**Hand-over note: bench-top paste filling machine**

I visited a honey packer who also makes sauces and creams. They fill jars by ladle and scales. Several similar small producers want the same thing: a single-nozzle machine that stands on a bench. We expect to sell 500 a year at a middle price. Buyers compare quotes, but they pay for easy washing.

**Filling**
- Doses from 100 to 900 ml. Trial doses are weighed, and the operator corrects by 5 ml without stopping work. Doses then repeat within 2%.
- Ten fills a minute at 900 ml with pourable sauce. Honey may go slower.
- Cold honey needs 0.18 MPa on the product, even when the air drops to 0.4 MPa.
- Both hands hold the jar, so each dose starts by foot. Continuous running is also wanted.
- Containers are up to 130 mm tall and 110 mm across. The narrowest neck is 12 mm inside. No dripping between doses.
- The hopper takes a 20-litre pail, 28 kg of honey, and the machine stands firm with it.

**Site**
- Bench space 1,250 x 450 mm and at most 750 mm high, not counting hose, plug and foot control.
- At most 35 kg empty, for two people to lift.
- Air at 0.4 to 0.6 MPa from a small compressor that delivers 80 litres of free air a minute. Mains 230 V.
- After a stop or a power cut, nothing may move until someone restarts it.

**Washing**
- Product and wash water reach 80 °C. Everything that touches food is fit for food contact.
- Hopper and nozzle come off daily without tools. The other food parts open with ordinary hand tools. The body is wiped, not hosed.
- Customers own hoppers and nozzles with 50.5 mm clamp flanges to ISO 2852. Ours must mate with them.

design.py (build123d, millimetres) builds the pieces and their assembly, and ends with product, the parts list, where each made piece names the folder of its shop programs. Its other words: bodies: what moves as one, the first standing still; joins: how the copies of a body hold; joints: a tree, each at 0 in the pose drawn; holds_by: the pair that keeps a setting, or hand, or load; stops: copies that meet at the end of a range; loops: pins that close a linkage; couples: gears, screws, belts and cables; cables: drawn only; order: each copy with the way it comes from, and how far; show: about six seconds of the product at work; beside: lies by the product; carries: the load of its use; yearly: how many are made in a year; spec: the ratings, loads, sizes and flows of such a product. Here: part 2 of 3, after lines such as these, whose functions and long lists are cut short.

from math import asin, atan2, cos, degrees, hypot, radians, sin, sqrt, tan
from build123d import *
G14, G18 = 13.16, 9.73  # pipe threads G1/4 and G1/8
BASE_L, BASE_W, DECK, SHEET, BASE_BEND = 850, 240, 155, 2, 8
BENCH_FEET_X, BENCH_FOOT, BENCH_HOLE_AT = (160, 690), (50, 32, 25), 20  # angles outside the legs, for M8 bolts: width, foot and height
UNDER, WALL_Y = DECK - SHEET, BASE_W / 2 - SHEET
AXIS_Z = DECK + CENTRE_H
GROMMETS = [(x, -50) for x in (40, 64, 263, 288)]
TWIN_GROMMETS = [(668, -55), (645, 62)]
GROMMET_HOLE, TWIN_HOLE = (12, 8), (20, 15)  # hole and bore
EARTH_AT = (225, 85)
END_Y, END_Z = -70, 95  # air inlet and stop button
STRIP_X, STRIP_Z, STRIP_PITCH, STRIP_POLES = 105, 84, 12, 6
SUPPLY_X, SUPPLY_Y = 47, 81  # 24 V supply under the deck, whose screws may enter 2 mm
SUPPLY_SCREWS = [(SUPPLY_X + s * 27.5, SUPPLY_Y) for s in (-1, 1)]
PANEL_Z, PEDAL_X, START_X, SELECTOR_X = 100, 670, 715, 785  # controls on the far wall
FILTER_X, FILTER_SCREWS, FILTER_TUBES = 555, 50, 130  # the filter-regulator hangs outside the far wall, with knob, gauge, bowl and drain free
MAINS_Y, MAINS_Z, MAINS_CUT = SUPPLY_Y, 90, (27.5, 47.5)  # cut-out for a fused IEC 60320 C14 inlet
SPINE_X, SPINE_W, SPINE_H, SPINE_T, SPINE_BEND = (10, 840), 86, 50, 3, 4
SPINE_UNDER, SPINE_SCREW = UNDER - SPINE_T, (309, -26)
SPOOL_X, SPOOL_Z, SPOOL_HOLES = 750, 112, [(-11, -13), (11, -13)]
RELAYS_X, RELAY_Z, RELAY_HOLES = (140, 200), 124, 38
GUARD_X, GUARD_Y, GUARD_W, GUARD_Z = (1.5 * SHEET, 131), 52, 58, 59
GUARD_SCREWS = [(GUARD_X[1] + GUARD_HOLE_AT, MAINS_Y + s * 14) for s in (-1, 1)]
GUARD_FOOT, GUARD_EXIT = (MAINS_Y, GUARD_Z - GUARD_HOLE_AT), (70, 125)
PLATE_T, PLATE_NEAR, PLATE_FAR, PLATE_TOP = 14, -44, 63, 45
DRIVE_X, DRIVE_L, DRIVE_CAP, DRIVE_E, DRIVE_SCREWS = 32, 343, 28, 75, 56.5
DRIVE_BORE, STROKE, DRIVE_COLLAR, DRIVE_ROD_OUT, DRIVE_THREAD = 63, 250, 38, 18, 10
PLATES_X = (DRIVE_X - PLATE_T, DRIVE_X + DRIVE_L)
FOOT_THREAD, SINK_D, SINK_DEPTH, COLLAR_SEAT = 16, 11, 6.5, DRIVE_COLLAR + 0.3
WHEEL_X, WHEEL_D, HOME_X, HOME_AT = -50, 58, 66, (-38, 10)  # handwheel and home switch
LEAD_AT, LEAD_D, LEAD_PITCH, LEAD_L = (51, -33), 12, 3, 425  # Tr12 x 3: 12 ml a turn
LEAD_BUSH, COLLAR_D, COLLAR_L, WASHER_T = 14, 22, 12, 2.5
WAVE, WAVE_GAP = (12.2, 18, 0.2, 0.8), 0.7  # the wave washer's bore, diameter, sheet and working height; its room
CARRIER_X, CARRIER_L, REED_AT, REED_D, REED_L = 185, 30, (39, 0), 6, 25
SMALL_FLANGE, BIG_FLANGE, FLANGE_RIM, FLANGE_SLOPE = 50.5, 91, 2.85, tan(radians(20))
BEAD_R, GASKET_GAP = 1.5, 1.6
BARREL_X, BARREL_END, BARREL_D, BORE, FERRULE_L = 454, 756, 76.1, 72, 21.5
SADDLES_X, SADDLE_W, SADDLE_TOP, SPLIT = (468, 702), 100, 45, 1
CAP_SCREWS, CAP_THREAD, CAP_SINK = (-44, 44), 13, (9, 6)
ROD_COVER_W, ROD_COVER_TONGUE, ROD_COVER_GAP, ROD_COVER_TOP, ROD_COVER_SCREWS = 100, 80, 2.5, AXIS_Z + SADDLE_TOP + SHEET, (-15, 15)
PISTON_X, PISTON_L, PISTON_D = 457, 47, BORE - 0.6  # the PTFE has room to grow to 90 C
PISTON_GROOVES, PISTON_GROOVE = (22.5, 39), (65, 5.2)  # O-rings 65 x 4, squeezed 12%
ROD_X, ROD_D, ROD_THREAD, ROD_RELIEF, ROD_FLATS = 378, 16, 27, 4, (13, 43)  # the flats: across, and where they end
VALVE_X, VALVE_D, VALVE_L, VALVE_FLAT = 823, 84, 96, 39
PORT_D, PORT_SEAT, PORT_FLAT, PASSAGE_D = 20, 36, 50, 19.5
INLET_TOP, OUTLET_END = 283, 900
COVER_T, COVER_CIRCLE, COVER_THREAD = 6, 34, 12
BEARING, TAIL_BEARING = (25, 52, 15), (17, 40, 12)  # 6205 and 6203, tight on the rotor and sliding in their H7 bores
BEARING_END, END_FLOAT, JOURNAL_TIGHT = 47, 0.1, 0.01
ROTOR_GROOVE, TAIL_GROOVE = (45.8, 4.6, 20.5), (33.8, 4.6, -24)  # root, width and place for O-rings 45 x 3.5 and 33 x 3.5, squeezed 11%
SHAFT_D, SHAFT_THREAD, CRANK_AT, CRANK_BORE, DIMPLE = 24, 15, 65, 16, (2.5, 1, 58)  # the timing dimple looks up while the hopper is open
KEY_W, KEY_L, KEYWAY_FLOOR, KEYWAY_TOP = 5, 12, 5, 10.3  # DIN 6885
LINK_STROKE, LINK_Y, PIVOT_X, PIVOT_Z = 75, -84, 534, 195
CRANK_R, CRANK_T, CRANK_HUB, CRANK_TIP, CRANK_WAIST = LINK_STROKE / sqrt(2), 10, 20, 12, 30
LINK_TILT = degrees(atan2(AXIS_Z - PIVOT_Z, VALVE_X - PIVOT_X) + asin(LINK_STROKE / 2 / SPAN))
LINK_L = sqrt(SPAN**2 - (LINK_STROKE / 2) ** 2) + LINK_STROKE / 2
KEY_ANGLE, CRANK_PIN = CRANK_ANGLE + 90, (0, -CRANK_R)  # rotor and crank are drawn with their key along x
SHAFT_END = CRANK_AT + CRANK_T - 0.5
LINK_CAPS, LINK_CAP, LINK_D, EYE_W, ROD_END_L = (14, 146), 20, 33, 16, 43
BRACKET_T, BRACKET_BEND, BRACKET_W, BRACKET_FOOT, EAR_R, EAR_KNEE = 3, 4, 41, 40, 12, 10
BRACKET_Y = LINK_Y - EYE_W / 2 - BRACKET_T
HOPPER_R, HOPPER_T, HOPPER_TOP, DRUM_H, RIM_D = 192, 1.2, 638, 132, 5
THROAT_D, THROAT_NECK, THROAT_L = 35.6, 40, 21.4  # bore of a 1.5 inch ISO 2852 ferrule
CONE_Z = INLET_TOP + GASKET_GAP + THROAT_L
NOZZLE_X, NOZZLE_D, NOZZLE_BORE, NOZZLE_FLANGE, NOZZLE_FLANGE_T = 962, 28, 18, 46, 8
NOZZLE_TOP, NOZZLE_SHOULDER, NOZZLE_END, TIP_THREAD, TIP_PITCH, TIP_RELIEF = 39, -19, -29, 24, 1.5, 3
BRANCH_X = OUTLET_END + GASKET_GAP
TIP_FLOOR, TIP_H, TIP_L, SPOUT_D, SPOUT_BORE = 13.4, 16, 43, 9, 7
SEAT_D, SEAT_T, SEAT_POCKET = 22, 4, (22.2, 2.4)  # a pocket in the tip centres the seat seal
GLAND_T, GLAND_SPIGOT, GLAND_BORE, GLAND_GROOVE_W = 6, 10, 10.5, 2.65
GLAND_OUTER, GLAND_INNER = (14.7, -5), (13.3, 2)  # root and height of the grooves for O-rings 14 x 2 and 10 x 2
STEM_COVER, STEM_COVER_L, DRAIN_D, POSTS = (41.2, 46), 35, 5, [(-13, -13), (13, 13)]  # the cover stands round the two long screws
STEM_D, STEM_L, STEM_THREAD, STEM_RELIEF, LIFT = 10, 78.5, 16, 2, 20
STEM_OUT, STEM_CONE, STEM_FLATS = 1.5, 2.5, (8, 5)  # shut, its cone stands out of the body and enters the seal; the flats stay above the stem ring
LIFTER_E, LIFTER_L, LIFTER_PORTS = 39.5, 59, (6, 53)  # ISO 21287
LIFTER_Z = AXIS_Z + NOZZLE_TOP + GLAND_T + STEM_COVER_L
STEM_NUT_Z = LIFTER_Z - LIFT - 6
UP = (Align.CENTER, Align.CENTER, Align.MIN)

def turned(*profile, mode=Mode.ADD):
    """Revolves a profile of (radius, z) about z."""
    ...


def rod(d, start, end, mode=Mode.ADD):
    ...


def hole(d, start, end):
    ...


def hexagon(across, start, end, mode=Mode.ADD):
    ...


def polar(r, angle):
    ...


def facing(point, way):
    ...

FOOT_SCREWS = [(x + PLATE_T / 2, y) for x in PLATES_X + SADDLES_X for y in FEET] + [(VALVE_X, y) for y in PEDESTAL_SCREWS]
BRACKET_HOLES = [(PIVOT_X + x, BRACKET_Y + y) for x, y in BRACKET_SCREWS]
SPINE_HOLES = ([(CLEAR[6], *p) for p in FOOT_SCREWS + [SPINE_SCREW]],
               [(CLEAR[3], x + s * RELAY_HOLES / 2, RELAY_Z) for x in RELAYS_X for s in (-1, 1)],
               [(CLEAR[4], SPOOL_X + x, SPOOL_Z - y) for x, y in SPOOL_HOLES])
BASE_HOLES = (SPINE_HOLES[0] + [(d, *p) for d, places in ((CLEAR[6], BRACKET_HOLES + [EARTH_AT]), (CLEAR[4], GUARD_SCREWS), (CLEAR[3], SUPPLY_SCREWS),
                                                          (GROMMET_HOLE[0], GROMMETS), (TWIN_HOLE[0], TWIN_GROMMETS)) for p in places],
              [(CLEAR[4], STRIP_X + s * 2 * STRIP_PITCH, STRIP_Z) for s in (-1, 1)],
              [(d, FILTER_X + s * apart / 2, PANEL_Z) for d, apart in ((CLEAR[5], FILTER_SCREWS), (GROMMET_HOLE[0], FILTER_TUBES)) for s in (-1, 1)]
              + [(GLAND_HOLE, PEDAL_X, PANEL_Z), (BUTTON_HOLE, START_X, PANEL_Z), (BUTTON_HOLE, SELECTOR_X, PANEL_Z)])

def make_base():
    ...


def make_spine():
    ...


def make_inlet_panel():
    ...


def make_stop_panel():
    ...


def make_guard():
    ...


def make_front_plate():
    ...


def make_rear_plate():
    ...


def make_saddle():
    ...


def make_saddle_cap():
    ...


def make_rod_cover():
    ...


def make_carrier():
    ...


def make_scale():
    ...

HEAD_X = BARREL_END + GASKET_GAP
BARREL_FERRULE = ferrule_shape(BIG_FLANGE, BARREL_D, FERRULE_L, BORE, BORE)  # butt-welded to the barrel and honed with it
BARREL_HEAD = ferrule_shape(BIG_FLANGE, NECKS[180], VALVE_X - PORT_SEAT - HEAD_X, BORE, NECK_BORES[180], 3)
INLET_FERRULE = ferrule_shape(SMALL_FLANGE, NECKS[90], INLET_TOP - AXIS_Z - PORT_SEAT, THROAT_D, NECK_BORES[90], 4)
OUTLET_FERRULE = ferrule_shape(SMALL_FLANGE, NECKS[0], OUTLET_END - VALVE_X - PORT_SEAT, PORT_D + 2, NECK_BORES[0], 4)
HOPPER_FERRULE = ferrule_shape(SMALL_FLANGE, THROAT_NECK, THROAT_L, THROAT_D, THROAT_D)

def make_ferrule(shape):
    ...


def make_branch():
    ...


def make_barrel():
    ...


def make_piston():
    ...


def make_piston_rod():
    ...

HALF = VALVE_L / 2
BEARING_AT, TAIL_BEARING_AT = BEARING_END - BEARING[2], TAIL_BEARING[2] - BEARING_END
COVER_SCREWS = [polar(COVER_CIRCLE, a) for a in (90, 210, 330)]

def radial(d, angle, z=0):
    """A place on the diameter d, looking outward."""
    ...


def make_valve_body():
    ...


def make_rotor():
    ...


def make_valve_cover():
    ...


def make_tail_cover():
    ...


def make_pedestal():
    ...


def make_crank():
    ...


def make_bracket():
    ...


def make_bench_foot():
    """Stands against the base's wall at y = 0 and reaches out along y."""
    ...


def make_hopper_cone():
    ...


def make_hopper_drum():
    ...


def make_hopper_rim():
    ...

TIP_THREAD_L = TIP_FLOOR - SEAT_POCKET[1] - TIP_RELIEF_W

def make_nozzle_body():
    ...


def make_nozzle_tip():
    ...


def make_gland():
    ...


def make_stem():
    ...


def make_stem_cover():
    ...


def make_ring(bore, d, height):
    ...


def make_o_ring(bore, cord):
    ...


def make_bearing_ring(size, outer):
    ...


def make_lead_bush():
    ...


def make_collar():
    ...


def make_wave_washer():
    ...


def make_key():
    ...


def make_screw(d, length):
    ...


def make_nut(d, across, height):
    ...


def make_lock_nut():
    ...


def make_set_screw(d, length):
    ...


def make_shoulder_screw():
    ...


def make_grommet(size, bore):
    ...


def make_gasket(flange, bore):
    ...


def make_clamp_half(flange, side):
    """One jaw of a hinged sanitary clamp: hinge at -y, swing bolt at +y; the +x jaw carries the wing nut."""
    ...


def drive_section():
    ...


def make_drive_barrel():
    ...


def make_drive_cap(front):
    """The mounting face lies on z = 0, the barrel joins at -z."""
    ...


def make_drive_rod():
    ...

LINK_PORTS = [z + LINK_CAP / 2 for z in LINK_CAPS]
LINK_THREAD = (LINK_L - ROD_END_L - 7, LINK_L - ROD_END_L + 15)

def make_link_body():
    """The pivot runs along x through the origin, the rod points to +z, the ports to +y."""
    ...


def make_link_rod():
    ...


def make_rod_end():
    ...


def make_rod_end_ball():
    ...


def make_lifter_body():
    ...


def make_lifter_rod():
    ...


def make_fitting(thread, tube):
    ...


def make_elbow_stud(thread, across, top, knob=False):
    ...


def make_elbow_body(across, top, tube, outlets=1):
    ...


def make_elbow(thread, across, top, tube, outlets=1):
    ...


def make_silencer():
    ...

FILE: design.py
def make_slide_valve():
    with BuildPart() as valve:
        rod(G14, -2, 8)
        hexagon(19, 8, 24)
        rod(16, 24, 44)
        hexagon(16, 44, 53)
        turned((0, 53), (4.5, 53), (4.5, 65), (6, 66), (6, 70), (5, 72), (0, 72))  # plug of the air coupling
        hole(6, -2, 72)
    return valve.part


def make_bulkhead():
    with BuildPart() as fitting:
        hexagon(19, 0, 8)
        rod(16, -14, 0)
        rod(14, -24, -14)
        hole(G14, -4, 8)
        hole(8, -24, -4)
    return fitting.part

def make_filter():
    """Filter-regulator on its bracket, whose back lies on y = 0; knob up, bowl down."""
    with BuildPart() as unit:
        Box(FILTER_SCREWS + 14, 8, 18, align=(Align.CENTER, Align.MIN, Align.CENTER))
        with Locations((0, 28, 0)):
            Box(40, 40, 30)
            rod(34, 15, 35)
            rod(28, 35, 58)
            rod(32, -15, -58)
            rod(10, -58, -68)
            with Locations(*[facing((20 * x, 20 * y, 0), (x, y, 0)) for x, y in ((-1, 0), (1, 0))]):
                hole(G14, 0, -9)
        with Locations(facing((0, 48, 0), (0, 1, 0))):
            hole(G18, 0, -7)
        with Locations(*[facing((s * FILTER_SCREWS / 2, 0, 0), (0, 1, 0)) for s in (-1, 1)]):
            hole(5, 0, 8)
    return unit.part


SPOOL_PORTS = [(G14, -11.25, 1), (G14, 11.25, 1), (G14, 0, -1), (G18, -19.5, -1), (G18, 19.5, -1)]


def make_spool_valve():
    with BuildPart() as valve:
        Box(115, 35, 22, align=UP)
        with Locations((-72, 15), (72, 15)):
            Box(29, 55, 21, align=UP)  # coils and their plugs
        with Locations(*SPOOL_HOLES):
            hole(4.3, 0, 22)
        for d, x, side in SPOOL_PORTS:
            with Locations(facing((x, side * 17.5, 11), (0, side, 0))):
                hole(d, 0, -10)
    return valve.part


# Controls
def make_handwheel():
    with BuildPart() as wheel:
        rod(WHEEL_D, 0, 18)
        fillet(wheel.edges().filter_by(GeomType.CIRCLE), 5)
        hole(WHEEL_D - 18, 0, 5)
        rod(24, 18, 40)
        hole(LEAD_D, 15, 40)
        with Locations(radial(24, 90, 30)):
            hole(6, 0, -12)
        with Locations((0, WHEEL_D / 2 - 8)):
            rod(13, -11, 6)
    return wheel.part


def make_switch_clip():
    with BuildPart() as clip:
        with BuildSketch():
            with Locations((-45, 2)):
                Rectangle(26, 36, align=Align.MIN)
            fillet(vertices().sort_by_distance((-45, 38, 0))[0], 10)
            add(drive_section(), mode=Mode.SUBTRACT)
            with Locations(HOME_AT):
                Circle(REED_D / 2, mode=Mode.SUBTRACT)
        extrude(amount=14)
    return clip.part


def make_switch_body(collar):
    with BuildPart() as body:
        rod(28, 0, collar)
        rod(22, -14, 0)
        rod(19, -34, -14)
        hole(14.2, 0, 19)
        with GridLocations(8, 0, 2, 1):
            rod(2.5, -40, -34)
    return body.part


def make_stop_head():
    with BuildPart() as head:
        turned((0, 5), (7, 5), (7, 24), (14, 24), (14.5, 32), (16.5, 35), (16, 38), (10, 40), (0, 40))
    return head.part


def make_start_head():
    with BuildPart() as head:
        turned((0, 3), (7, 3), (7, 8), (11, 8), (11, 10), (10, 11), (0, 11))
    return head.part


def make_selector_handle():
    with BuildPart() as handle:
        rod(14, 0, 5.2)
        rod(23, 5.2, 9)
        with Locations((0, 0, 9)):
            Box(6, 23, 12, align=UP)
    return handle.part


def make_gauge():
    with BuildPart() as gauge:
        rod(G18, -6, 0)
        hexagon(12, 0, 8)
        rod(40, 8, 32)
        hole(36, 30, 32)
    return gauge.part


def make_cable_gland():
    with BuildPart() as gland:
        rod(12, -8, 0)
        hexagon(15, 0, 12)
        turned((0, 12), (7.5, 12), (5, 19), (0, 19))
        hole(5, -8, 19)
    return gland.part


def make_mains_inlet():
    w, h = MAINS_CUT
    with BuildPart() as inlet:
        Box(w + 3.5, h + 4, 3, align=UP)
        with BuildSketch():
            RectangleRounded(w - 0.2, h - 0.2, 1.5)
        extrude(amount=-24)
        with BuildSketch(Plane.XZ):
            Polygon((-w / 2 - 0.6, -SHEET), (2 - w / 2, -12), (w / 2 - 2, -12), (w / 2 + 0.6, -SHEET), align=None)  # barbs
        extrude(amount=5, both=True)
        with Locations((0, -12, 3)):
            Box(23, 16, 30, mode=Mode.SUBTRACT)
        with Locations((0, 14, 3)):
            Box(19, 13, 7)  # rocker
        with Locations((-7, 14, -28), (7, 14, -28), (0, -14, -28)):
            Box(4.8, 0.8, 8)
    return inlet.part


def make_supply():
    with BuildPart() as supply:
        with Locations((-7, 0)):
            Box(64, 51, 28, align=UP)
        Box(78, 51, 15, align=UP)
        with Locations((32, 0, 15)), GridLocations(0, 7.6, 1, 5):
            rod(5, 0, 2.5)
        with GridLocations(55, 0, 2, 1):
            hole(3, 0, 3)
    return supply.part


def make_strip():
    with BuildPart() as strip:
        Box(STRIP_POLES * STRIP_PITCH - 1, 19, 6, align=UP)
        with GridLocations(STRIP_PITCH, 0, STRIP_POLES, 1):
            Box(3.6, 19, 15.5, align=UP)
        with GridLocations(4 * STRIP_PITCH, 0, 2, 1):
            Hole(2.1, 6)
    return strip.part


def make_relay():
    with BuildPart() as relay:
        Box(RELAY_HOLES + 6, 21.5, 2, align=UP)
        Box(28, 21.5, 36, align=UP)
        with GridLocations(6, 10, 4, 2):
            Box(0.5, 4.8, 42, align=UP)  # tabs of each pole: break, make, common, coil
        with GridLocations(RELAY_HOLES, 0, 2, 1):
            Hole(1.75, 2)
    return relay.part


def make_pedal(tread):
    with BuildPart() as pedal:
        with BuildSketch(Plane.XZ):
            if tread:
                Polygon((25, 18), (104, 16), (104, 24), (25, 26), align=None)
            else:
                Polygon((0, 0), (104, 0), (104, 8), (24.8, 8), (24.8, 26), (0, 26), align=None)
        extrude(amount=30, both=True)
    return pedal.part


# Places
ACROSS = Plane.YZ.location  # z along the piston, y up
FRONT, REAR, LEFT, DOWN = Rot(90, 0, 0), Rot(-90, 0, 0), ACROSS * Rot(0, 180, 0), Rot(180, 0, 0)
VALVE = Pos(VALVE_X, 0, AXIS_Z) * FRONT
LINK = Pos(PIVOT_X, LINK_Y, PIVOT_Z) * Rot(0, -LINK_TILT, 0) * ACROSS
ROTOR = VALVE * Rot(0, 0, KEY_ANGLE)
TAIL = VALVE * Rot(0, 180, 0)
PIN = ROTOR * Pos(*CRANK_PIN, -LINK_Y)
OVER_KEY = ROTOR * Pos(0, 0, CRANK_AT + CRANK_T / 2) * ACROSS
NOZZLE = Pos(NOZZLE_X, 0, AXIS_Z)
SPOOL = Pos(SPOOL_X, SPINE_W / 2, SPOOL_Z) * REAR
SUPPLY = Pos(SUPPLY_X, SUPPLY_Y, UNDER) * DOWN
STRIP = Pos(STRIP_X, -WALL_Y, STRIP_Z) * REAR
RELAYS = [Pos(x, -SPINE_W / 2, RELAY_Z) * FRONT for x in RELAYS_X]
EXIT = Pos(GUARD_X[1] + SHEET / 2, *GUARD_EXIT) * ACROSS
FILTER = Pos(FILTER_X, BASE_W / 2, PANEL_Z)
FILTER_GROMMETS = [FILTER * Pos(s * FILTER_TUBES / 2, 0, 0) * REAR for s in (-1, 1)]
STOP = Pos(BASE_L, END_Y, END_Z) * ACROSS
AIR_IN = Pos(0, END_Y, END_Z) * LEFT
MAINS = Pos(0, MAINS_Y, MAINS_Z) * LEFT
PEDAL_GLAND, START, SELECTOR = (Pos(x, BASE_W / 2, PANEL_Z) * REAR for x in (PEDAL_X, START_X, SELECTOR_X))
PEDAL = Pos(PEDAL_X + 60, 170, 0)  # foot switch on its lead
HANK_R, HANK_TURNS = 60, 4.75  # its 2 m lead reaches the floor; the slack lies coiled behind the base
HANK = PEDAL * Pos(-HANK_R - 10, HANK_R, 0)
THROTTLES = [Pos(DRIVE_X + x, 0, AXIS_Z + DRIVE_E / 2) * Rot(0, 0, a) for x, a in ((DRIVE_CAP / 2, -90), (DRIVE_L - DRIVE_CAP / 2, -110))]
LIFTER_ELBOWS = [Pos(NOZZLE_X, -LIFTER_E / 2, LIFTER_Z + z) * FRONT * Rot(0, 0, a) for z, a in zip(LIFTER_PORTS, (180, -100))]
LINK_FITTINGS = [LINK * Pos(0, LINK_D / 2 - 1.5, z) * REAR for z in LINK_PORTS]
BRANCHES = [SPOOL * Pos(x, 17.5, 11) * REAR * Rot(0, 0, 90) for _, x, _ in SPOOL_PORTS[:2]]
FEEDS = [FILTER * Pos(-20, 28, 0) * LEFT, FILTER * Pos(20, 28, 0) * ACROSS]
SPOOL_FEED = SPOOL * Pos(0, -17.5, 11) * FRONT * Rot(0, 0, 90)
OUTWARD = Rot(0, 90, 0)  # along an elbow's outlet
CLAMPS = [Pos(VALVE_X, 0, INLET_TOP + GASKET_GAP / 2), Pos(OUTLET_END + GASKET_GAP / 2, 0, AXIS_Z) * ACROSS]
BIG_CLAMP = Pos(BARREL_END + GASKET_GAP / 2, 0, AXIS_Z) * ACROSS
TIES = [Pos(812, -42, 308) * ACROSS * Rot(0, 0, 90), Pos(936, -35.5, 304.5) * ACROSS * Rot(0, 0, 110), Pos(646.5, -54, 248) * Rot(0, -40, 0)]
LEAD_PLUG = Pos(74, -50, 164) * Rot(0, 62, 0)


def on_axis(x, y=0, z=0):
    return Pos(x, y, AXIS_Z + z) * ACROSS


def below(places, z=UNDER):
    return [Pos(x, y, z) * DOWN for x, y in places]


def above(places, z=DECK):
    return [Pos(x, y, z) for x, y in places]


def beside(holes, y, turn):
    return [Pos(x, y, z) * turn for _, x, z in holes]


WHEEL = on_axis(WHEEL_X, *LEAD_AT) * Rot(0, 0, -20)

COLLARS = [on_axis(x, *LEAD_AT) for x in (PLATES_X[0] - WASHER_T - WAVE_GAP - COLLAR_L, DRIVE_X + 1)]  # the outer one presses the wave washer


if __name__ == "__main__":
    m4, m6, m10_thin, washer6 = make_nut(4, 7, 3.2), make_nut(6, 10, 5.2), make_nut(10, 16, 5), make_ring(6.4, 12, 1.6)
    drive_ends = (on_axis(DRIVE_X) * Rot(0, 180, 0), on_axis(DRIVE_X + DRIVE_L))
    assembly = Compound(children=[
        Location() * make_base(),  # Base-1
        ACROSS * make_inlet_panel(),  # Inlet panel-1
        Pos(BASE_L - SHEET, 0, 0) * ACROSS * make_stop_panel(),  # Stop panel-1
        *[Pos(x, s * BASE_W / 2, 0) * Rot(0, 0, 90 - 90 * s) * make_bench_foot() for s in (-1, 1) for x in BENCH_FEET_X],  # Bench foot
        Location() * make_spine(),  # Spine-1
        Pos(*SPINE_SCREW, DECK) * make_screw(6, 12),  # Spine screw-1
        *[p * make_grommet(*GROMMET_HOLE) for p in above(GROMMETS) + [EXIT] + FILTER_GROMMETS],  # Grommet
        *[p * make_grommet(*TWIN_HOLE) for p in above(TWIN_GROMMETS)],  # Large grommet
        on_axis(PLATES_X[0]) * make_rear_plate(),  # Rear plate-1
        on_axis(PLATES_X[1]) * make_front_plate(),  # Front plate-1
        *[p * make_screw(6, 20) for p in below(FOOT_SCREWS[:-2], SPINE_UNDER - 1.6)],  # Foot screw
        *[p * washer6 for p in below(FOOT_SCREWS, SPINE_UNDER)],  # Washer M6
        on_axis(DRIVE_X) * make_drive_barrel(),  # Drive barrel-1
        drive_ends[0] * make_drive_cap(False),  # Drive rear cap-1
        drive_ends[1] * make_drive_cap(True),  # Drive front cap-1
        on_axis(DRIVE_X) * make_drive_rod(),  # Drive rod-1
        *[end * Pos(0, 0, PLATE_T - SINK_DEPTH) * p * make_screw(6, 16) for end in drive_ends for p in GridLocations(DRIVE_SCREWS, DRIVE_SCREWS, 2, 2)],  # Drive screw
        *[p * make_elbow_stud(G14, 17, 18, True) for p in THROTTLES],  # Throttle
        *[p * make_elbow_body(17, 18, 8) for p in THROTTLES],  # Throttle body
        *[p * Pos(20, 0, 10.5) * OUTWARD * make_ring(8, 13, 4) for p in THROTTLES],  # Throttle collar
        on_axis(HOME_X) * make_switch_clip(),  # Switch clip-1
        on_axis(HOME_X, *HOME_AT) * make_ring(0, REED_D, REED_L),  # Reed switch-1
        on_axis(CARRIER_X + (CARRIER_L - REED_L) / 2, *REED_AT) * make_ring(0, REED_D, REED_L),  # Dose switch-1
        on_axis(CARRIER_X) * make_carrier(),  # Carrier-1
        Pos(CARRIER_X + CARRIER_L / 2, REED_AT[0], AXIS_Z + REED_D / 2 + 8) * make_set_screw(4, 8),  # Set screw-1
        Pos(PLATES_X[0], PLATE_FAR, AXIS_Z) * REAR * make_scale(),  # Scale-1
        *[Pos(x + PLATE_T / 2, PLATE_FAR + SHEET, AXIS_Z) * REAR * make_screw(4, 10) for x in PLATES_X],  # Scale screw
        on_axis(WHEEL_X + 15, *LEAD_AT) * make_ring(0, LEAD_D, LEAD_L),  # Lead screw-1
        *[on_axis(x + PLATE_T, *LEAD_AT) * make_lead_bush() for x in PLATES_X],  # Lead bush
        WHEEL * make_handwheel(),  # Handwheel-1
        *[p * make_collar() for p in COLLARS],  # Collar
        *[p * radial(LEAD_D + 12, 90, z) * make_set_screw(6, 6) for p, z in zip(COLLARS + [WHEEL], (COLLAR_L / 2, COLLAR_L / 2, 30))],  # Collar screw
        COLLARS[0] * Pos(0, 0, COLLAR_L) * make_wave_washer(),  # Wave washer-1
        on_axis(PLATES_X[0] - WASHER_T, *LEAD_AT) * make_ring(13, 24, WASHER_T),  # Washer M12-1
        on_axis(DRIVE_X + DRIVE_L + DRIVE_ROD_OUT) * make_nut(12, 18, 10.8),  # Rod nut-1
        on_axis(ROD_X) * make_piston_rod(),  # Piston rod-1
        on_axis(PISTON_X) * make_piston(),  # Piston-1
        *[on_axis(PISTON_X + z) * make_o_ring(65, 4) for z in PISTON_GROOVES],  # Piston ring
        *[on_axis(x) * make_saddle() for x in SADDLES_X],  # Saddle
        *[on_axis(x) * make_saddle_cap() for x in SADDLES_X],  # Saddle cap

        *[Pos(x + PLATE_T / 2, y, AXIS_Z + SADDLE_TOP - CAP_SINK[1]) * make_screw(5, 50) for x in SADDLES_X for y in CAP_SCREWS],  # Cap screw
        Location() * make_rod_cover(),  # Rod cover-1
        *[Pos(PLATES_X[1] + PLATE_T / 2, y, ROD_COVER_TOP) * make_screw(4, 10) for y in ROD_COVER_SCREWS],  # Rod cover screw
        on_axis(BARREL_X) * make_barrel(),  # Barrel-1
        on_axis(BARREL_END) * Rot(0, 180, 0) * make_ferrule(BARREL_FERRULE),  # Barrel ferrule-1
        BIG_CLAMP * make_gasket(BIG_FLANGE, BORE + 0.5),  # Barrel gasket-1
        BIG_CLAMP * make_clamp_half(BIG_FLANGE, -1),  # Barrel clamp jaw-1
        BIG_CLAMP * make_clamp_half(BIG_FLANGE, 1),  # Barrel clamp-1
        VALVE * make_valve_body(),  # Valve body-1
        on_axis(HEAD_X) * make_ferrule(BARREL_HEAD),  # Barrel head-1
        Pos(VALVE_X, 0, INLET_TOP) * DOWN * make_ferrule(INLET_FERRULE),  # Inlet ferrule-1
        on_axis(OUTLET_END) * Rot(0, 180, 0) * make_ferrule(OUTLET_FERRULE),  # Outlet ferrule-1
        ROTOR * make_rotor(),  # Rotor-1
        VALVE * Pos(0, 0, ROTOR_GROOVE[2]) * make_o_ring(45, 3.5),  # Rotor ring-1
        VALVE * Pos(0, 0, TAIL_GROOVE[2]) * make_o_ring(33, 3.5),  # Tail ring-1
        VALVE * Pos(0, 0, BEARING_AT) * make_bearing_ring(BEARING, False),  # Bearing inner ring-1
        VALVE * Pos(0, 0, BEARING_AT) * make_bearing_ring(BEARING, True),  # Bearing outer ring-1
        VALVE * Pos(0, 0, -BEARING_END) * make_bearing_ring(TAIL_BEARING, False),  # Tail bearing inner ring-1
        VALVE * Pos(0, 0, -BEARING_END) * make_bearing_ring(TAIL_BEARING, True),  # Tail bearing outer ring-1
        VALVE * Pos(0, 0, HALF) * make_valve_cover(),  # Valve cover-1
        TAIL * Pos(0, 0, HALF) * make_tail_cover(),  # Tail cover-1
        *[p * Pos(x, y, HALF + COVER_T) * make_screw(5, 16) for p in (VALVE, TAIL) for x, y in COVER_SCREWS],  # Cover screw
        Pos(VALVE_X, 0, DECK) * make_pedestal(),  # Pedestal-1
        *[p * make_screw(6, 35) for p in below(FOOT_SCREWS[-2:], SPINE_UNDER - 1.6)],  # Pedestal screw
        ROTOR * Pos(KEYWAY_FLOOR, 0, SHAFT_END) * make_key(),  # Key-1
        ROTOR * Pos(0, 0, CRANK_AT) * make_crank(),  # Crank-1
        OVER_KEY * Pos(0, 0, KEYWAY_FLOOR + KEY_W + 16) * make_screw(5, 16),  # Key screw-1
        OVER_KEY * Pos(0, 0, CRANK_HUB) * make_nut(5, 8, 4.7),  # Key screw nut-1
        ROTOR * Pos(0, 0, CRANK_AT + CRANK_T) * make_ring(6.6, 22, 2),  # Crank washer-1
        ROTOR * Pos(0, 0, CRANK_AT + CRANK_T + 2) * make_screw(6, 16),  # Crank screw-1
        PIN * Pos(0, 0, -9) * make_ring(10.5, 20, 2),  # Washer M10-1
        PIN * make_rod_end_ball(),  # Rod end ball-1
        PIN * Pos(0, 0, 7) * make_screw(10, 35),  # Crank pin-1
        ROTOR * Pos(*CRANK_PIN, CRANK_AT - 5) * m10_thin,  # Crank pin nut-1
        LINK * make_link_body(),  # Valve cylinder-1
        LINK * make_link_rod(),  # Valve cylinder rod-1
        LINK * Pos(0, 0, LINK_L - ROD_END_L - 5) * m10_thin,  # Rod end nut-1
        LINK * Pos(0, 0, LINK_L) * make_rod_end(),  # Rod end-1
        *[p * make_fitting(G18, 6) for p in LINK_FITTINGS],  # Small fitting
        *[p * Pos(0, 0, 12) * make_ring(6, 11, 5) for p in LINK_FITTINGS],  # Fitting collar
        Pos(PIVOT_X, BRACKET_Y, DECK) * make_bracket(),  # Bracket-1
        *[p * make_screw(6, 12) for p in below(BRACKET_HOLES)],  # Bracket screw
        *[p * m6 for p in above(BRACKET_HOLES, DECK + BRACKET_T) + below([EARTH_AT]) + below([EARTH_AT], UNDER - 6.7) + below([SPINE_SCREW], SPINE_UNDER)],  # Nut M6
        Pos(PIVOT_X, LINK_Y + EYE_W / 2, PIVOT_Z) * REAR * make_shoulder_screw(),  # Pivot screw-1
        Pos(PIVOT_X, BRACKET_Y, PIVOT_Z) * FRONT * make_lock_nut(),  # Pivot nut-1
        CLAMPS[0] * make_gasket(SMALL_FLANGE, THROAT_D),  # Hopper gasket-1
        CLAMPS[1] * make_gasket(SMALL_FLANGE, PORT_D + 2.6),  # Nozzle gasket-1
        *[p * make_clamp_half(SMALL_FLANGE, -1) for p in CLAMPS],  # Clamp jaw
        *[p * make_clamp_half(SMALL_FLANGE, 1) for p in CLAMPS],  # Clamp
        Pos(VALVE_X, 0, INLET_TOP + GASKET_GAP) * make_ferrule(HOPPER_FERRULE),  # Hopper ferrule-1
        Pos(VALVE_X, 0, CONE_Z) * make_hopper_cone(),  # Hopper cone-1
        Pos(VALVE_X, 0, HOPPER_TOP - DRUM_H) * make_hopper_drum(),  # Hopper drum-1
        Pos(VALVE_X, 0, HOPPER_TOP - 1) * make_hopper_rim(),  # Hopper rim-1
        on_axis(BRANCH_X) * Rot(0, 0, 90) * make_branch(),  # Branch-1
        NOZZLE * make_nozzle_body(),  # Nozzle body-1
        NOZZLE * Pos(0, 0, NOZZLE_SHOULDER) * make_nozzle_tip(),  # Nozzle tip-1
        NOZZLE * Pos(0, 0, NOZZLE_SHOULDER - TIP_FLOOR) * make_ring(SPOUT_BORE, SEAT_D, SEAT_T),  # Seat seal-1
        NOZZLE * Pos(0, 0, NOZZLE_TOP) * make_gland(),  # Gland-1
        NOZZLE * Pos(0, 0, NOZZLE_TOP + GLAND_OUTER[1]) * make_o_ring(14, 2),  # Gland ring-1
        NOZZLE * Pos(0, 0, NOZZLE_TOP + GLAND_INNER[1]) * make_o_ring(10, 2),  # Stem ring-1
        NOZZLE * Pos(0, 0, NOZZLE_END - STEM_OUT) * make_stem(),  # Stem-1
        Pos(NOZZLE_X, 0, STEM_NUT_Z - 3.2) * make_nut(6, 10, 3.2),  # Stem nut-1
        NOZZLE * Pos(0, 0, NOZZLE_TOP + GLAND_T) * make_stem_cover(),  # Stem cover-1
        Pos(NOZZLE_X, 0, LIFTER_Z) * make_lifter_body(),  # Nozzle cylinder-1
        Pos(NOZZLE_X, 0, LIFTER_Z) * make_lifter_rod(),  # Nozzle cylinder rod-1
        *[Pos(NOZZLE_X + x, y, LIFTER_Z + LIFTER_L - 6) * make_screw(4, 100) for x, y in POSTS],  # Nozzle screw
        *[p * make_elbow(5, 8, 15, 6) for p in LIFTER_ELBOWS],  # Elbow
        AIR_IN * make_slide_valve(),  # Slide valve-1
        AIR_IN * Pos(0, 0, 32) * make_ring(16.2, 23, 12),  # Slide valve sleeve-1
        AIR_IN * make_bulkhead(),  # Bulkhead fitting-1
        AIR_IN * Pos(0, 0, -SHEET - 5) * make_nut(16, 19, 5),  # Bulkhead nut-1
        FILTER * make_filter(),  # Filter regulator-1
        *[p * make_screw(5, 10) for p in beside(BASE_HOLES[2][:2], WALL_Y, FRONT)],  # Filter screw
        *[p * make_fitting(G14, 8) for p in FEEDS],  # Fitting
        FILTER * Pos(0, 48, 0) * REAR * make_gauge(),  # Gauge-1
        SPOOL * make_spool_valve(),  # Solenoid valve-1
        *[SPOOL * Pos(x, y, 22) * make_screw(4, 30) for x, y in SPOOL_HOLES],  # Solenoid screw
        *[p * m4 for p in beside(SPINE_HOLES[2], SPINE_W / 2 - SPINE_T, FRONT) + above(GUARD_SCREWS) + [Pos(2 * SHEET, *GUARD_FOOT) * ACROSS] + beside(BASE_HOLES[1], -BASE_W / 2, FRONT)],  # Nut M4
        SPOOL_FEED * make_elbow(G14, 15, 18, 8),  # Supply elbow-1

        *[p * make_elbow(G14, 15, 51, 8, 3) for p in BRANCHES],  # Triple elbow
        *[SPOOL * Pos(x, -17.5, 11) * FRONT * make_silencer() for _, x, _ in SPOOL_PORTS[3:]],  # Silencer
        STOP * make_switch_body(19),  # Stop button-1
        STOP * make_stop_head(),  # Stop head-1
        START * make_switch_body(5),  # Start button-1
        START * make_start_head(),  # Start head-1
        SELECTOR * make_switch_body(5),  # Selector-1
        SELECTOR * make_selector_handle(),  # Selector handle-1
        *[p * Pos(0, 0, -SHEET - 4) * make_nut(22, 26, 4) for p in (STOP, SELECTOR, START)],  # Panel nut
        PEDAL_GLAND * make_cable_gland(),  # Cable gland-1
        PEDAL_GLAND * Pos(0, 0, -SHEET - 4) * make_nut(12, 17, 4),  # Gland nut-1
        PEDAL * make_pedal(False),  # Pedal-1
        PEDAL * make_pedal(True),  # Pedal tread-1
        MAINS * make_mains_inlet(),  # Mains inlet-1
        SUPPLY * make_supply(),  # Power supply-1
        *[p * make_screw(3, 4) for p in above(SUPPLY_SCREWS)],  # Supply screw
        Location() * make_guard(),  # Guard-1
        *[p * make_screw(4, 10) for p in below(GUARD_SCREWS, UNDER - SHEET) + [Pos(0, *GUARD_FOOT) * LEFT]],  # Guard screw
        *[p * make_relay() for p in RELAYS],  # Relay
        *[p * make_screw(3, 10) for p in beside(SPINE_HOLES[1], -SPINE_W / 2 - 2, FRONT)],  # Relay screw
        *[p * make_nut(3, 5.5, 2.4) for p in beside(SPINE_HOLES[1], SPINE_T - SPINE_W / 2, REAR)],  # Nut M3
        STRIP * make_strip(),  # Terminal strip-1
        *[p * make_screw(4, 20) for p in beside(BASE_HOLES[1], 6 - WALL_Y, REAR)],  # Strip screw
        *[Pos(*EARTH_AT, z) * make_ring(6.4, 11, 0.7) for z in (DECK, UNDER - 6.7)],  # Lock washer
        Pos(*EARTH_AT, DECK + 0.7) * make_screw(6, 16),  # Earth screw-1
        Pos(*EARTH_AT, UNDER - 6) * make_ring(6.4, 12, 0.8),  # Earth terminal-1
    ])


# Tubes and wires
def at(place, x=0, y=0, z=0):
    return [round(v, 2) for v in (place * Pos(x, y, z)).position]


def way(place, sign=1):
    return [round(sign * v, 3) for v in Plane(place).z_dir]


def mouth(place, z, sign, body="frame", x=0, y=0):
    """An end on a fitting or terminal: sign 1 leaves it, -1 arrives."""
    return [body, at(place, x, y, z), way(place, sign)]


def run(d, finish, *points):
    return {"d": d, "finish": finish, "through": [p if isinstance(p[0], str) else ["frame", list(p)] for p in points]}


def through(grommet, sign=1, shift=0):
    return ["frame", [grommet[0] + shift, grommet[1], DECK - 1], [0, 0, sign]]


def branch(side, i):
    return mouth(BRANCHES[side] * Pos(0, 0, 11 + 16 * i) * OUTWARD, 14, 1)


def pole(i, side, sign):
    return mouth(STRIP * Pos((i - (STRIP_POLES - 1) / 2) * STRIP_PITCH, 0, 9) * (FRONT if side > 0 else REAR), 9.5, sign)


def supply(i, sign):
    return mouth(SUPPLY * Pos(32, (i - 2) * 7.6, 17) * ACROSS, 2, sign)


def tab(relay, i, side, sign):
    return mouth(RELAYS[relay], 41, sign, x=6 * i - 9, y=5 * side)


def coil(side, i, sign):
    return mouth(SPOOL * Pos(side * 72 + 4 * i, 0, 10) * REAR, 42.5, sign)


def terminal(switch, side, sign):
    return mouth(switch * DOWN, 39, sign, x=4 * side)


def wire(colour, *points):
    return run(1.6, colour + " plastic", *points)


def loom(i, *points):
    """The ith wire of a bundle that follows the points."""
    return [(x, y + 2 * (i % 3), z - 2 * (i // 3)) for x, y, z in points]


def hank(s):
    """A core of the pedal's lead, s off the lead's middle, coiled down onto the bench."""
    end = round(360 * HANK_TURNS)
    return [at(HANK, *polar(HANK_R + s, a), 1.2 + (end - a) / 150) for a in range(0, end + 1, 45)]


BLUE = "#1684d8 plastic"

TUBES = [
    run(8, BLUE, mouth(AIR_IN * DOWN, 16, 1), (130, -66, 84), (300, 0, 82), (450, 55, 92), mouth(FILTER_GROMMETS[0], -1, 1), (498, 141, 100), mouth(FEEDS[0], 6, -1)),
    run(8, BLUE, mouth(FEEDS[1], 6, 1), (612, 141, 100), mouth(FILTER_GROMMETS[1], -1, -1), (634, 96, 112), (690, 92, 132), (738, 92, 140), mouth(SPOOL_FEED * Pos(0, 0, 10.5) * OUTWARD, 14, -1)),
    # one outlet fills: drive forward, valve cylinder in, stem up; the throttles hold the drive back while the two small cylinders move
    run(8, BLUE, branch(0, 0), (715, 0, 86), (600, -22, 92), (200, -30, 95), (75, -46, 100), through(GROMMETS[0]), (30, -62, 195), (38, -59, 252), mouth(THROTTLES[0] * Pos(0, 0, 10.5) * OUTWARD, 16, -1)),
    run(6, BLUE, branch(0, 1), (722, -15, 70), (678, -54, 105), through(TWIN_GROMMETS[0], 1, 3), (668, -55, 212), (649, -54, 250), (640, -62, 276), (657, -74, 291), mouth(LINK_FITTINGS[1], 8, -1, "cylinder")),
    run(6, BLUE, branch(0, 2), (715, 12, 52), (668, 28, 62), (649, 58, 105), through(TWIN_GROMMETS[1], 1, 3), (700, 66, 200), (728, 42, 246), (738, 4, 278), (760, -22, 297), (812, -42, 305), (880, -44, 298), (918, -36, 300), mouth(LIFTER_ELBOWS[0] * Pos(0, 0, 9) * OUTWARD, 12, -1)),
    # the other draws: drive back, valve cylinder out, stem down
    run(8, BLUE, branch(1, 0), (735, -14, 88), (600, -38, 92), (330, -54, 98), through(GROMMETS[3]), (286, -55, 192), (315, -57, 243), mouth(THROTTLES[1] * Pos(0, 0, 10.5) * OUTWARD, 16, -1)),
    run(6, BLUE, branch(1, 1), (738, -28, 68), (670, -60, 100), through(TWIN_GROMMETS[0], 1, -3), (661, -55, 212), (644, -54, 246), (610, -66, 268), (572, -80, 263), mouth(LINK_FITTINGS[0], 8, -1, "cylinder")),
    run(6, BLUE, branch(1, 2), (728, 0, 50), (662, 22, 60), (641, 58, 105), through(TWIN_GROMMETS[1], 1, -3), (697, 66, 206), (726, 45, 252), (735, 6, 284), (759, -21, 303), (812, -42, 311), (880, -44, 304), (936, -38, 308), mouth(LIFTER_ELBOWS[1] * Pos(0, 0, 9) * OUTWARD, 12, -1)),
    *[run(1.6, "white plastic", *[at(p, 7 * cos(radians(a)), 4 * sin(radians(a))) for a in range(0, 361, 45)]) for p in TIES],  # cable ties
]
# All 24 V passes the stop button. The start button latches the run relay, which feeds the rest.
# Pedal or selector, through the home switch, latches the fill relay, and the dose switch opens to drop it; its changeover feeds the fill coil or the draw coil.
# Stop or loss of power drops both relays: the valve springs to its middle, shuts off the air and vents all three cylinders, until start is pressed again.
PLUS, RUN, CALL, HOLD, LATCH, MINUS = range(STRIP_POLES)  # poles of the strip
RUNNING, FILLING = range(len(RELAYS))
BREAK, MAKE, COMMON, COIL = range(4)
EARTH = ["frame", [EARTH_AT[0] - 6, EARTH_AT[1], UNDER - 5.6], [1, 0, 0]]
NEAR_LANE, FAR_LANE = [(170, -104, 100), (230, -102, 99), (300, -100, 97), (480, -96, 92), (540, -86, 88)], [(600, -10, 80), (635, 72, 76)]
WIRES = [
    run(2.5, "brown plastic", mouth(MAINS * DOWN, 31, 1, x=-7, y=-14), (95, 92, 106), (108, 94, 124), supply(0, -1)),
    run(2.5, "blue plastic", mouth(MAINS * DOWN, 31, 1, x=7, y=-14), (95, 82, 106), (108, 86, 124), supply(1, -1)),
    run(2.5, "#9ac820 plastic", mouth(MAINS * DOWN, 31, 1, y=14), (100, 72, 100), mouth(EXIT, 0, 1, y=-2), (180, 78, 134), EARTH),
    run(2.5, "#9ac820 plastic", supply(2, 1), mouth(EXIT, 0, 1, x=2), (180, 81, 138), EARTH),
    wire("black", supply(3, 1), mouth(EXIT, 0, 1, y=2), (170, 62, 100), (170, 0, 74), (145, -95, 58), pole(MINUS, -1, -1)),
    wire("red", supply(4, 1), mouth(EXIT, 0, 1, x=-2), (400, 58, 112), (520, 10, 80), (740, -72, 86), terminal(STOP, -1, -1)),
    wire("red", pole(PLUS, 1, 1), *loom(0, *NEAR_LANE), (740, -78, 92), terminal(STOP, 1, -1)),
    *[wire("red", pole(i, 1, 1), *loom(n, *NEAR_LANE, *FAR_LANE), (x + 4 * side - 14, 71, 90), terminal(switch, side, -1))
      for n, (switch, x, side, i) in enumerate(((START, START_X, -1, PLUS), (START, START_X, 1, RUN), (SELECTOR, SELECTOR_X, -1, RUN), (SELECTOR, SELECTOR_X, 1, CALL)), 1)],
    *[run(2.2, "grey plastic", pole(i, 1, 1), *loom(4 + i, *NEAR_LANE, *FAR_LANE), (PEDAL_X - 4, 92, 97 + s), mouth(PEDAL_GLAND, -8, 1, x=s), mouth(PEDAL_GLAND, 19, 1, x=s),
          (PEDAL_X + 24 + s, 180, 58), *hank(s), mouth(PEDAL * Pos(0, -s, 14) * LEFT, 0, -1)) for s, i in ((-1.1, RUN), (1.1, CALL))],
    *[wire("grey", mouth(on_axis(HOME_X, *HOME_AT), REED_L, 1, y=s), (113, -42, 205 + s), mouth(LEAD_PLUG, 22, -1, y=s), mouth(LEAD_PLUG, 0, -1, y=s),
           through(GROMMETS[1], -1, s), (80, -85, 125 + s), pole(i, 1, -1)) for s, i in ((-0.8, CALL), (0.8, HOLD))],
    run(8, "#d4dc8c plastic", mouth(LEAD_PLUG, 0, 1), mouth(LEAD_PLUG, 22, 1)),  # sleeve over the lead's splice
    # the dose switch's lead lies in a loop on the deck, which pays out as the carrier moves
    *[wire("grey", mouth(on_axis(CARRIER_X + (CARRIER_L - REED_L) / 2, *REED_AT) * DOWN, 0, 1, "carrier", y=s), (168, 53 + s, 198), (160 + s, 79, 175),
           (178, 95 + s, 160), (200 + s, 66, 160), (196 + s, -10, 170), (196 + s, -42, 168), (230, -56 + s, 163), (255, -52 + s, 164),
           through(GROMMETS[2], -1, s), (235, -98, 122 + s), (150, -110, 112 + s), pole(i, 1, -1)) for s, i in ((-0.8, HOLD), (0.8, LATCH))],
    *[wire("black", tab(relay, t, side, 1), (RELAYS_X[relay] - 16, -104, 116 + t), pole(i, 1, -1)) for relay, t, side, i in (
        (RUNNING, COMMON, 1, PLUS), (RUNNING, MAKE, 1, RUN), (RUNNING, COIL, 1, RUN), (RUNNING, COIL, -1, MINUS),
        (FILLING, COMMON, 1, RUN), (FILLING, MAKE, 1, HOLD), (FILLING, COIL, 1, LATCH), (FILLING, COIL, -1, MINUS), (FILLING, COMMON, -1, RUN))],
    *[wire(colour, start, *loom(7 + t + 2 * i, *lane, (630, -10, 60)), (SPOOL_X + side * 66, 18, 36 + 3 * i), coil(side, i, -1))
      for t, side in ((MAKE, 1), (BREAK, -1))  # the fill coil and the draw coil
      for i, (colour, start, lane) in enumerate((("red", tab(FILLING, t, -1, 1), [(230, -100, 104), *NEAR_LANE[2:]]), ("black", pole(MINUS, 1, 1), NEAR_LANE)))],
]


def made(name, material="stainless steel 304", finish="stainless steel", **more):
    return {name: {"folder": name.lower().replace(" ", "_"), "material": material, "finish": finish, **more}}


def standard(**sizes):
    return {name.replace("_", " "): {"bought": size, "material": "stainless steel 304", "finish": "stainless steel"} for name, size in sizes.items()}


def unit(name, material, finish, grams, *threads, **more):
    return {"bought": name, "material": material, "finish": finish, "grams": grams, **({"threads": list(threads)} if threads else {}), **more}


def thread(male, d, pitch, start, end):
    start, end = ([0, 0, p] if isinstance(p, (int, float)) else list(p) for p in (start, end))
    return {"male": male, "d": d, "pitch": pitch, "from": start, "to": end}


def each(name, *numbers):
    return [f"{name}-{n}" for n in numbers or (1,)]


def put(copies, side=None, travel=0, **more):
    copies = [c if c[0] == "@" or c[-1].isdigit() and "-" in c else c + "-1" for c in ([copies] if isinstance(copies, str) else copies)]
    return {"put": copies, **({"from": list(side), "travel": travel} if side else {}), **more}


PX, NX, PY, NY, PZ, NZ = (1, 0, 0), (-1, 0, 0), (0, 1, 0), (0, -1, 0), (0, 0, 1), (0, 0, -1)
ALU, POLISHED = ("aluminium 6061-T6", "anodised aluminium"), ("stainless steel 304", "polished stainless steel")
DRIVE = "profile air cylinder 63 x 250, magnetic piston, rod tapped M12, 1870 N at 6 bar"
TURNER = "round air cylinder 25 x 75, rear eye, extended rod, 295 N at 6 bar"
LIFTER = "compact air cylinder 25 x 20, inside thread M6, 295 N at 6 bar"
THROTTLE, FITTING = "one-way flow control elbow G1/4, 8 mm tube, 10 bar", "push-in pneumatic fitting G1/8, 6 mm tube, 10 bar"
CLAMP, BIG = "sanitary clamp ISO 2852, 50.5 mm flange, wing nut", "sanitary clamp ISO 2852, 91 mm flange, wing nut"
STOPPER, CHOOSER = "emergency stop button 22 mm, twist release, 1 NC, 24 V 3 A", "selector switch 22 mm, 2 positions, maintained, 1 NO, 24 V 3 A"
STARTER = "push button 22 mm, momentary, green, 1 NO, 24 V 3 A"
ROTOR_BEARING, SMALL_BEARING = (f"sealed stainless ball bearing {size}, food grade grease" for size in ("6205-2RS, 25 x 52 x 15", "6203-2RS, 17 x 40 x 12"))
SLIDER, FOOT, EYE = "hand slide valve 3/2 G1/4 with sealing ring and coupling plug, 10 bar", "foot switch, momentary, 5 A 250 V, with 2 m two-core lead", "female rod end M10 x 1.25, bore 10, 14 kN"
CAP_THREADS = [thread(False, 6, 1, at(p), at(p, z=-DRIVE_THREAD)) for p in GridLocations(DRIVE_SCREWS, DRIVE_SCREWS, 2, 2)] + [
    thread(False, G14, 1.337, (0, DRIVE_E / 2, -DRIVE_CAP / 2), (0, DRIVE_E / 2 - 10, -DRIVE_CAP / 2))]
CARRIER_TRAVEL = [DRIVE_X + DRIVE_CAP - CARRIER_X, DRIVE_X + DRIVE_L - DRIVE_CAP - CARRIER_L - CARRIER_X]
ALONG_LINK = way(LINK)

product = {
    "name": "Pneumatic piston paste filler, 100 to 1000 ml",
    "yearly": 500,
    "pieces": {
        **made("Bench foot"), **made("Rod cover"),
        **made("Base"), **made("Inlet panel"), **made("Stop panel"), **made("Spine"), **made("Guard"), **made("Bracket"), **made("Scale"), **made("Crank"),
        **made("Rear plate", *ALU), **made("Front plate", *ALU), **made("Saddle", *ALU), **made("Saddle cap", *ALU), **made("Pedestal", *ALU),
        **made("Carrier", "acetal (POM)", "black plastic", threads=[thread(False, LEAD_D, LEAD_PITCH, (*LEAD_AT, 0), (*LEAD_AT, CARRIER_L))]),
        **made("Piston", "PTFE", "white plastic"),
        **made("Barrel", *POLISHED), **made("Barrel ferrule"), **made("Barrel head"), **made("Piston rod"),
        **made("Valve body"), **made("Inlet ferrule"), **made("Outlet ferrule"), **made("Valve cover"), **made("Tail cover"), **made("Rotor", "stainless steel 316", "chrome"),
        **made("Hopper ferrule"), **made("Hopper cone", *POLISHED), **made("Hopper drum", *POLISHED), **made("Hopper rim", *POLISHED),
        **made("Branch"), **made("Gland"), **made("Stem"), **made("Stem cover"),
        **made("Nozzle body", threads=[thread(True, TIP_THREAD, TIP_PITCH, NOZZLE_END, NOZZLE_SHOULDER - TIP_RELIEF)]),
        **made("Nozzle tip", threads=[thread(False, TIP_THREAD, TIP_PITCH, 0, -TIP_THREAD_L)]),
        # The crank screw and the set screws go in with thread-locking fluid
        **standard(Foot_screw="ISO4762 M6x20", Drive_screw="ISO4762 M6x16", Scale_screw="ISO4762 M4x10", Spine_screw="ISO4762 M6x12", Rod_cover_screw="ISO4762 M4x10",
                   Cap_screw="ISO4762 M5x50", Cover_screw="ISO4762 M5x16", Pedestal_screw="ISO4762 M6x35", Crank_screw="ISO4762 M6x16",
                   Crank_pin="ISO4762 M10x35", Bracket_screw="ISO4762 M6x12", Nozzle_screw="ISO4762 M4x100", Filter_screw="ISO4762 M5x10",
                   Solenoid_screw="ISO4762 M4x30", Supply_screw="ISO4762 M3x4", Strip_screw="ISO4762 M4x20", Earth_screw="ISO4762 M6x16",
                   Set_screw="ISO4026 M4x8", Collar_screw="ISO4026 M6x6", Key_screw="ISO4762 M5x16", Key_screw_nut="ISO4032 M5", Rod_nut="ISO4032 M12",
                   Rod_end_nut="ISO4035 M10x1.25", Stem_nut="ISO4035 M6", Nut_M6="ISO4032 M6", Nut_M4="ISO4032 M4", Nut_M3="ISO4032 M3",
                   Guard_screw="ISO4762 M4x10", Relay_screw="ISO4762 M3x10", Crank_pin_nut="ISO4035 M10", Pivot_nut="ISO7040 M6",
                   Washer_M6="ISO7089 M6", Washer_M10="ISO7089 M10", Washer_M12="ISO7089 M12"),
        **{name: {"bought": "ORING " + size, "material": "rubber FKM"} for name, size in
           (("Piston ring", "65x4"), ("Rotor ring", "45x3.5"), ("Tail ring", "33x3.5"), ("Gland ring", "14x2"), ("Stem ring", "10x2"))},
        **{name: unit(bearing, "stainless steel 420", "stainless steel", grams) for name, bearing, grams in (
            ("Bearing inner ring", ROTOR_BEARING, 45), ("Bearing outer ring", ROTOR_BEARING, 85),
            ("Tail bearing inner ring", SMALL_BEARING, 22), ("Tail bearing outer ring", SMALL_BEARING, 43))},
        "Key": unit("square-ended parallel key DIN6885 B 5 x 5 x 12, stainless", "stainless steel 316", "stainless steel", 2.4),
        "Crank washer": unit("large washer ISO7094 M6, 22 x 2", "stainless steel 304", "stainless steel", 5.5),
        "Lead screw": unit(f"trapezoidal threaded rod Tr12 x 3, {LEAD_L} long", "stainless steel 304", "stainless steel", 290, thread(True, LEAD_D, LEAD_PITCH, 0, LEAD_L)),
        "Lead bush": unit("flanged plain bush 12 x 14 x 15, flange 20, plastic", "filled pa6 with solid lubricant", "dark grey plastic", 1.1),
        "Collar": unit("shaft collar DIN 705, 12 x 22 x 12, M6", "stainless steel 304", "stainless steel", 24,
                       thread(False, 6, 1, (0, COLLAR_D / 2, COLLAR_L / 2), (0, LEAD_D / 2, COLLAR_L / 2))),
        "Wave washer": unit("wave spring washer 12 x 18 x 0.2, for 12 mm shaft, 25 N", "stainless spring steel 301", "stainless steel", 0.2, flexible=True),
        "Seat seal": unit("silicone sealing washer 22 x 7 x 4", "silicone", "white rubber", 1.6),
        "Barrel gasket": unit("silicone clamp gasket ISO 2852, 3 inch", "silicone", "white rubber", 7),
        "Hopper gasket": unit("silicone clamp gasket ISO 2852, 1.5 inch", "silicone", "white rubber", 3),
        "Nozzle gasket": unit("silicone clamp gasket ISO 2852, 1 inch", "silicone", "white rubber", 4),
        "Grommet": unit("rubber grommet for a 12 mm hole, 12 x 8, 2 mm panel", "rubber", "white plastic", 1, flexible=True),
        "Large grommet": unit("rubber grommet for a 20 mm hole, 20 x 15, 2 mm panel", "rubber", "white plastic", 1.5, flexible=True),
        "Clamp": unit(CLAMP, "stainless steel 304", "stainless steel", 130), "Clamp jaw": unit(CLAMP, "stainless steel 304", "stainless steel", 90),
        "Barrel clamp": unit(BIG, "stainless steel 304", "stainless steel", 190), "Barrel clamp jaw": unit(BIG, "stainless steel 304", "stainless steel", 150),
        "Drive barrel": unit(DRIVE, *ALU, 840),
        "Drive rear cap": unit(DRIVE, "aluminium", "#3a4048 paint", 340, *CAP_THREADS),
        "Drive front cap": unit(DRIVE, "aluminium", "#3a4048 paint", 360, *CAP_THREADS),
        "Drive rod": unit(DRIVE, "stainless steel 304", "chrome", 1100, thread(False, 12, 1.75, DRIVE_L + DRIVE_ROD_OUT, DRIVE_L + DRIVE_ROD_OUT - 20)),
        "Valve cylinder": unit(TURNER, "aluminium", "aluminium", 210, *[thread(False, G18, 0.907, (0, LINK_D / 2 - 1.5, z), (0, LINK_D / 2 - 8.5, z)) for z in LINK_PORTS]),
        "Valve cylinder rod": unit(TURNER, "stainless steel 304", "chrome", 130, thread(True, 10, 1.25, *LINK_THREAD)),
        "Nozzle cylinder": unit(LIFTER, "aluminium", "aluminium", 170, *[thread(False, 5, 0.8, (0, -LIFTER_E / 2, z), (0, 4.5 - LIFTER_E / 2, z)) for z in LIFTER_PORTS]),
        "Nozzle cylinder rod": unit(LIFTER, "stainless steel 304", "chrome", 45, thread(False, 6, 1, -LIFT - 6, 6 - LIFT)),
        "Rod end": unit(EYE, "zinc steel", "zinc steel", 55, thread(False, 10, 1.25, -ROD_END_L, 20 - ROD_END_L)),
        "Rod end ball": unit(EYE, "bearing steel", "chrome", 17),
        "Pivot screw": unit("shoulder screw ISO 7379, 8 x 16, M6", "stainless steel 304", "stainless steel", 14, thread(True, 6, 1, -EYE_W, -EYE_W - 11)),
        "Throttle": unit(THROTTLE, "brass", "nickel", 35, thread(True, G14, 1.337, 0, -7)),

        "Throttle body": unit(THROTTLE, "pbt", "black plastic", 6), "Throttle collar": unit(THROTTLE, "pom", BLUE, 0.5),
        "Elbow": unit("push-in elbow M5, 6 mm tube, 10 bar", "pbt", BLUE, 5, thread(True, 5, 0.8, 0, -4)),
        "Triple elbow": unit("triple banjo G1/4 with push-in rings for tubes 8, 6 and 6 mm, 10 bar", "pbt", "black plastic", 35, thread(True, G14, 1.337, 0, -7)),
        "Small fitting": unit(FITTING, "brass", "nickel", 9, thread(True, G18, 0.907, 0, -6)), "Fitting collar": unit(FITTING, "pom", BLUE, 0.4),
        "Fitting": unit("push-in pneumatic fitting G1/4, 8 mm tube, 10 bar", "brass", "nickel", 15, thread(True, G14, 1.337, 0, -6)),
        "Supply elbow": unit("push-in elbow G1/4, 8 mm tube, 10 bar", "pbt", "black plastic", 18, thread(True, G14, 1.337, 0, -7)),
        "Bulkhead fitting": unit("bulkhead push-in fitting, female G1/4, 8 mm tube, M16 x 1, 10 bar", "brass", "nickel", 30,
                                 thread(False, G14, 1.337, 8, -4), thread(True, 16, 1, 0, -14)),
        "Bulkhead nut": unit("lock nut M16 x 1", "brass", "nickel", 5, thread(False, 16, 1, 0, 5)),
        "Silencer": unit("sintered air silencer G1/8", "brass", "brass", 9, thread(True, G18, 0.907, 0, -6)),
        "Slide valve": unit(SLIDER, "brass", "nickel", 75, thread(True, G14, 1.337, 8, -2)), "Slide valve sleeve": unit(SLIDER, "aluminium", "#2aa0dc paint", 10),
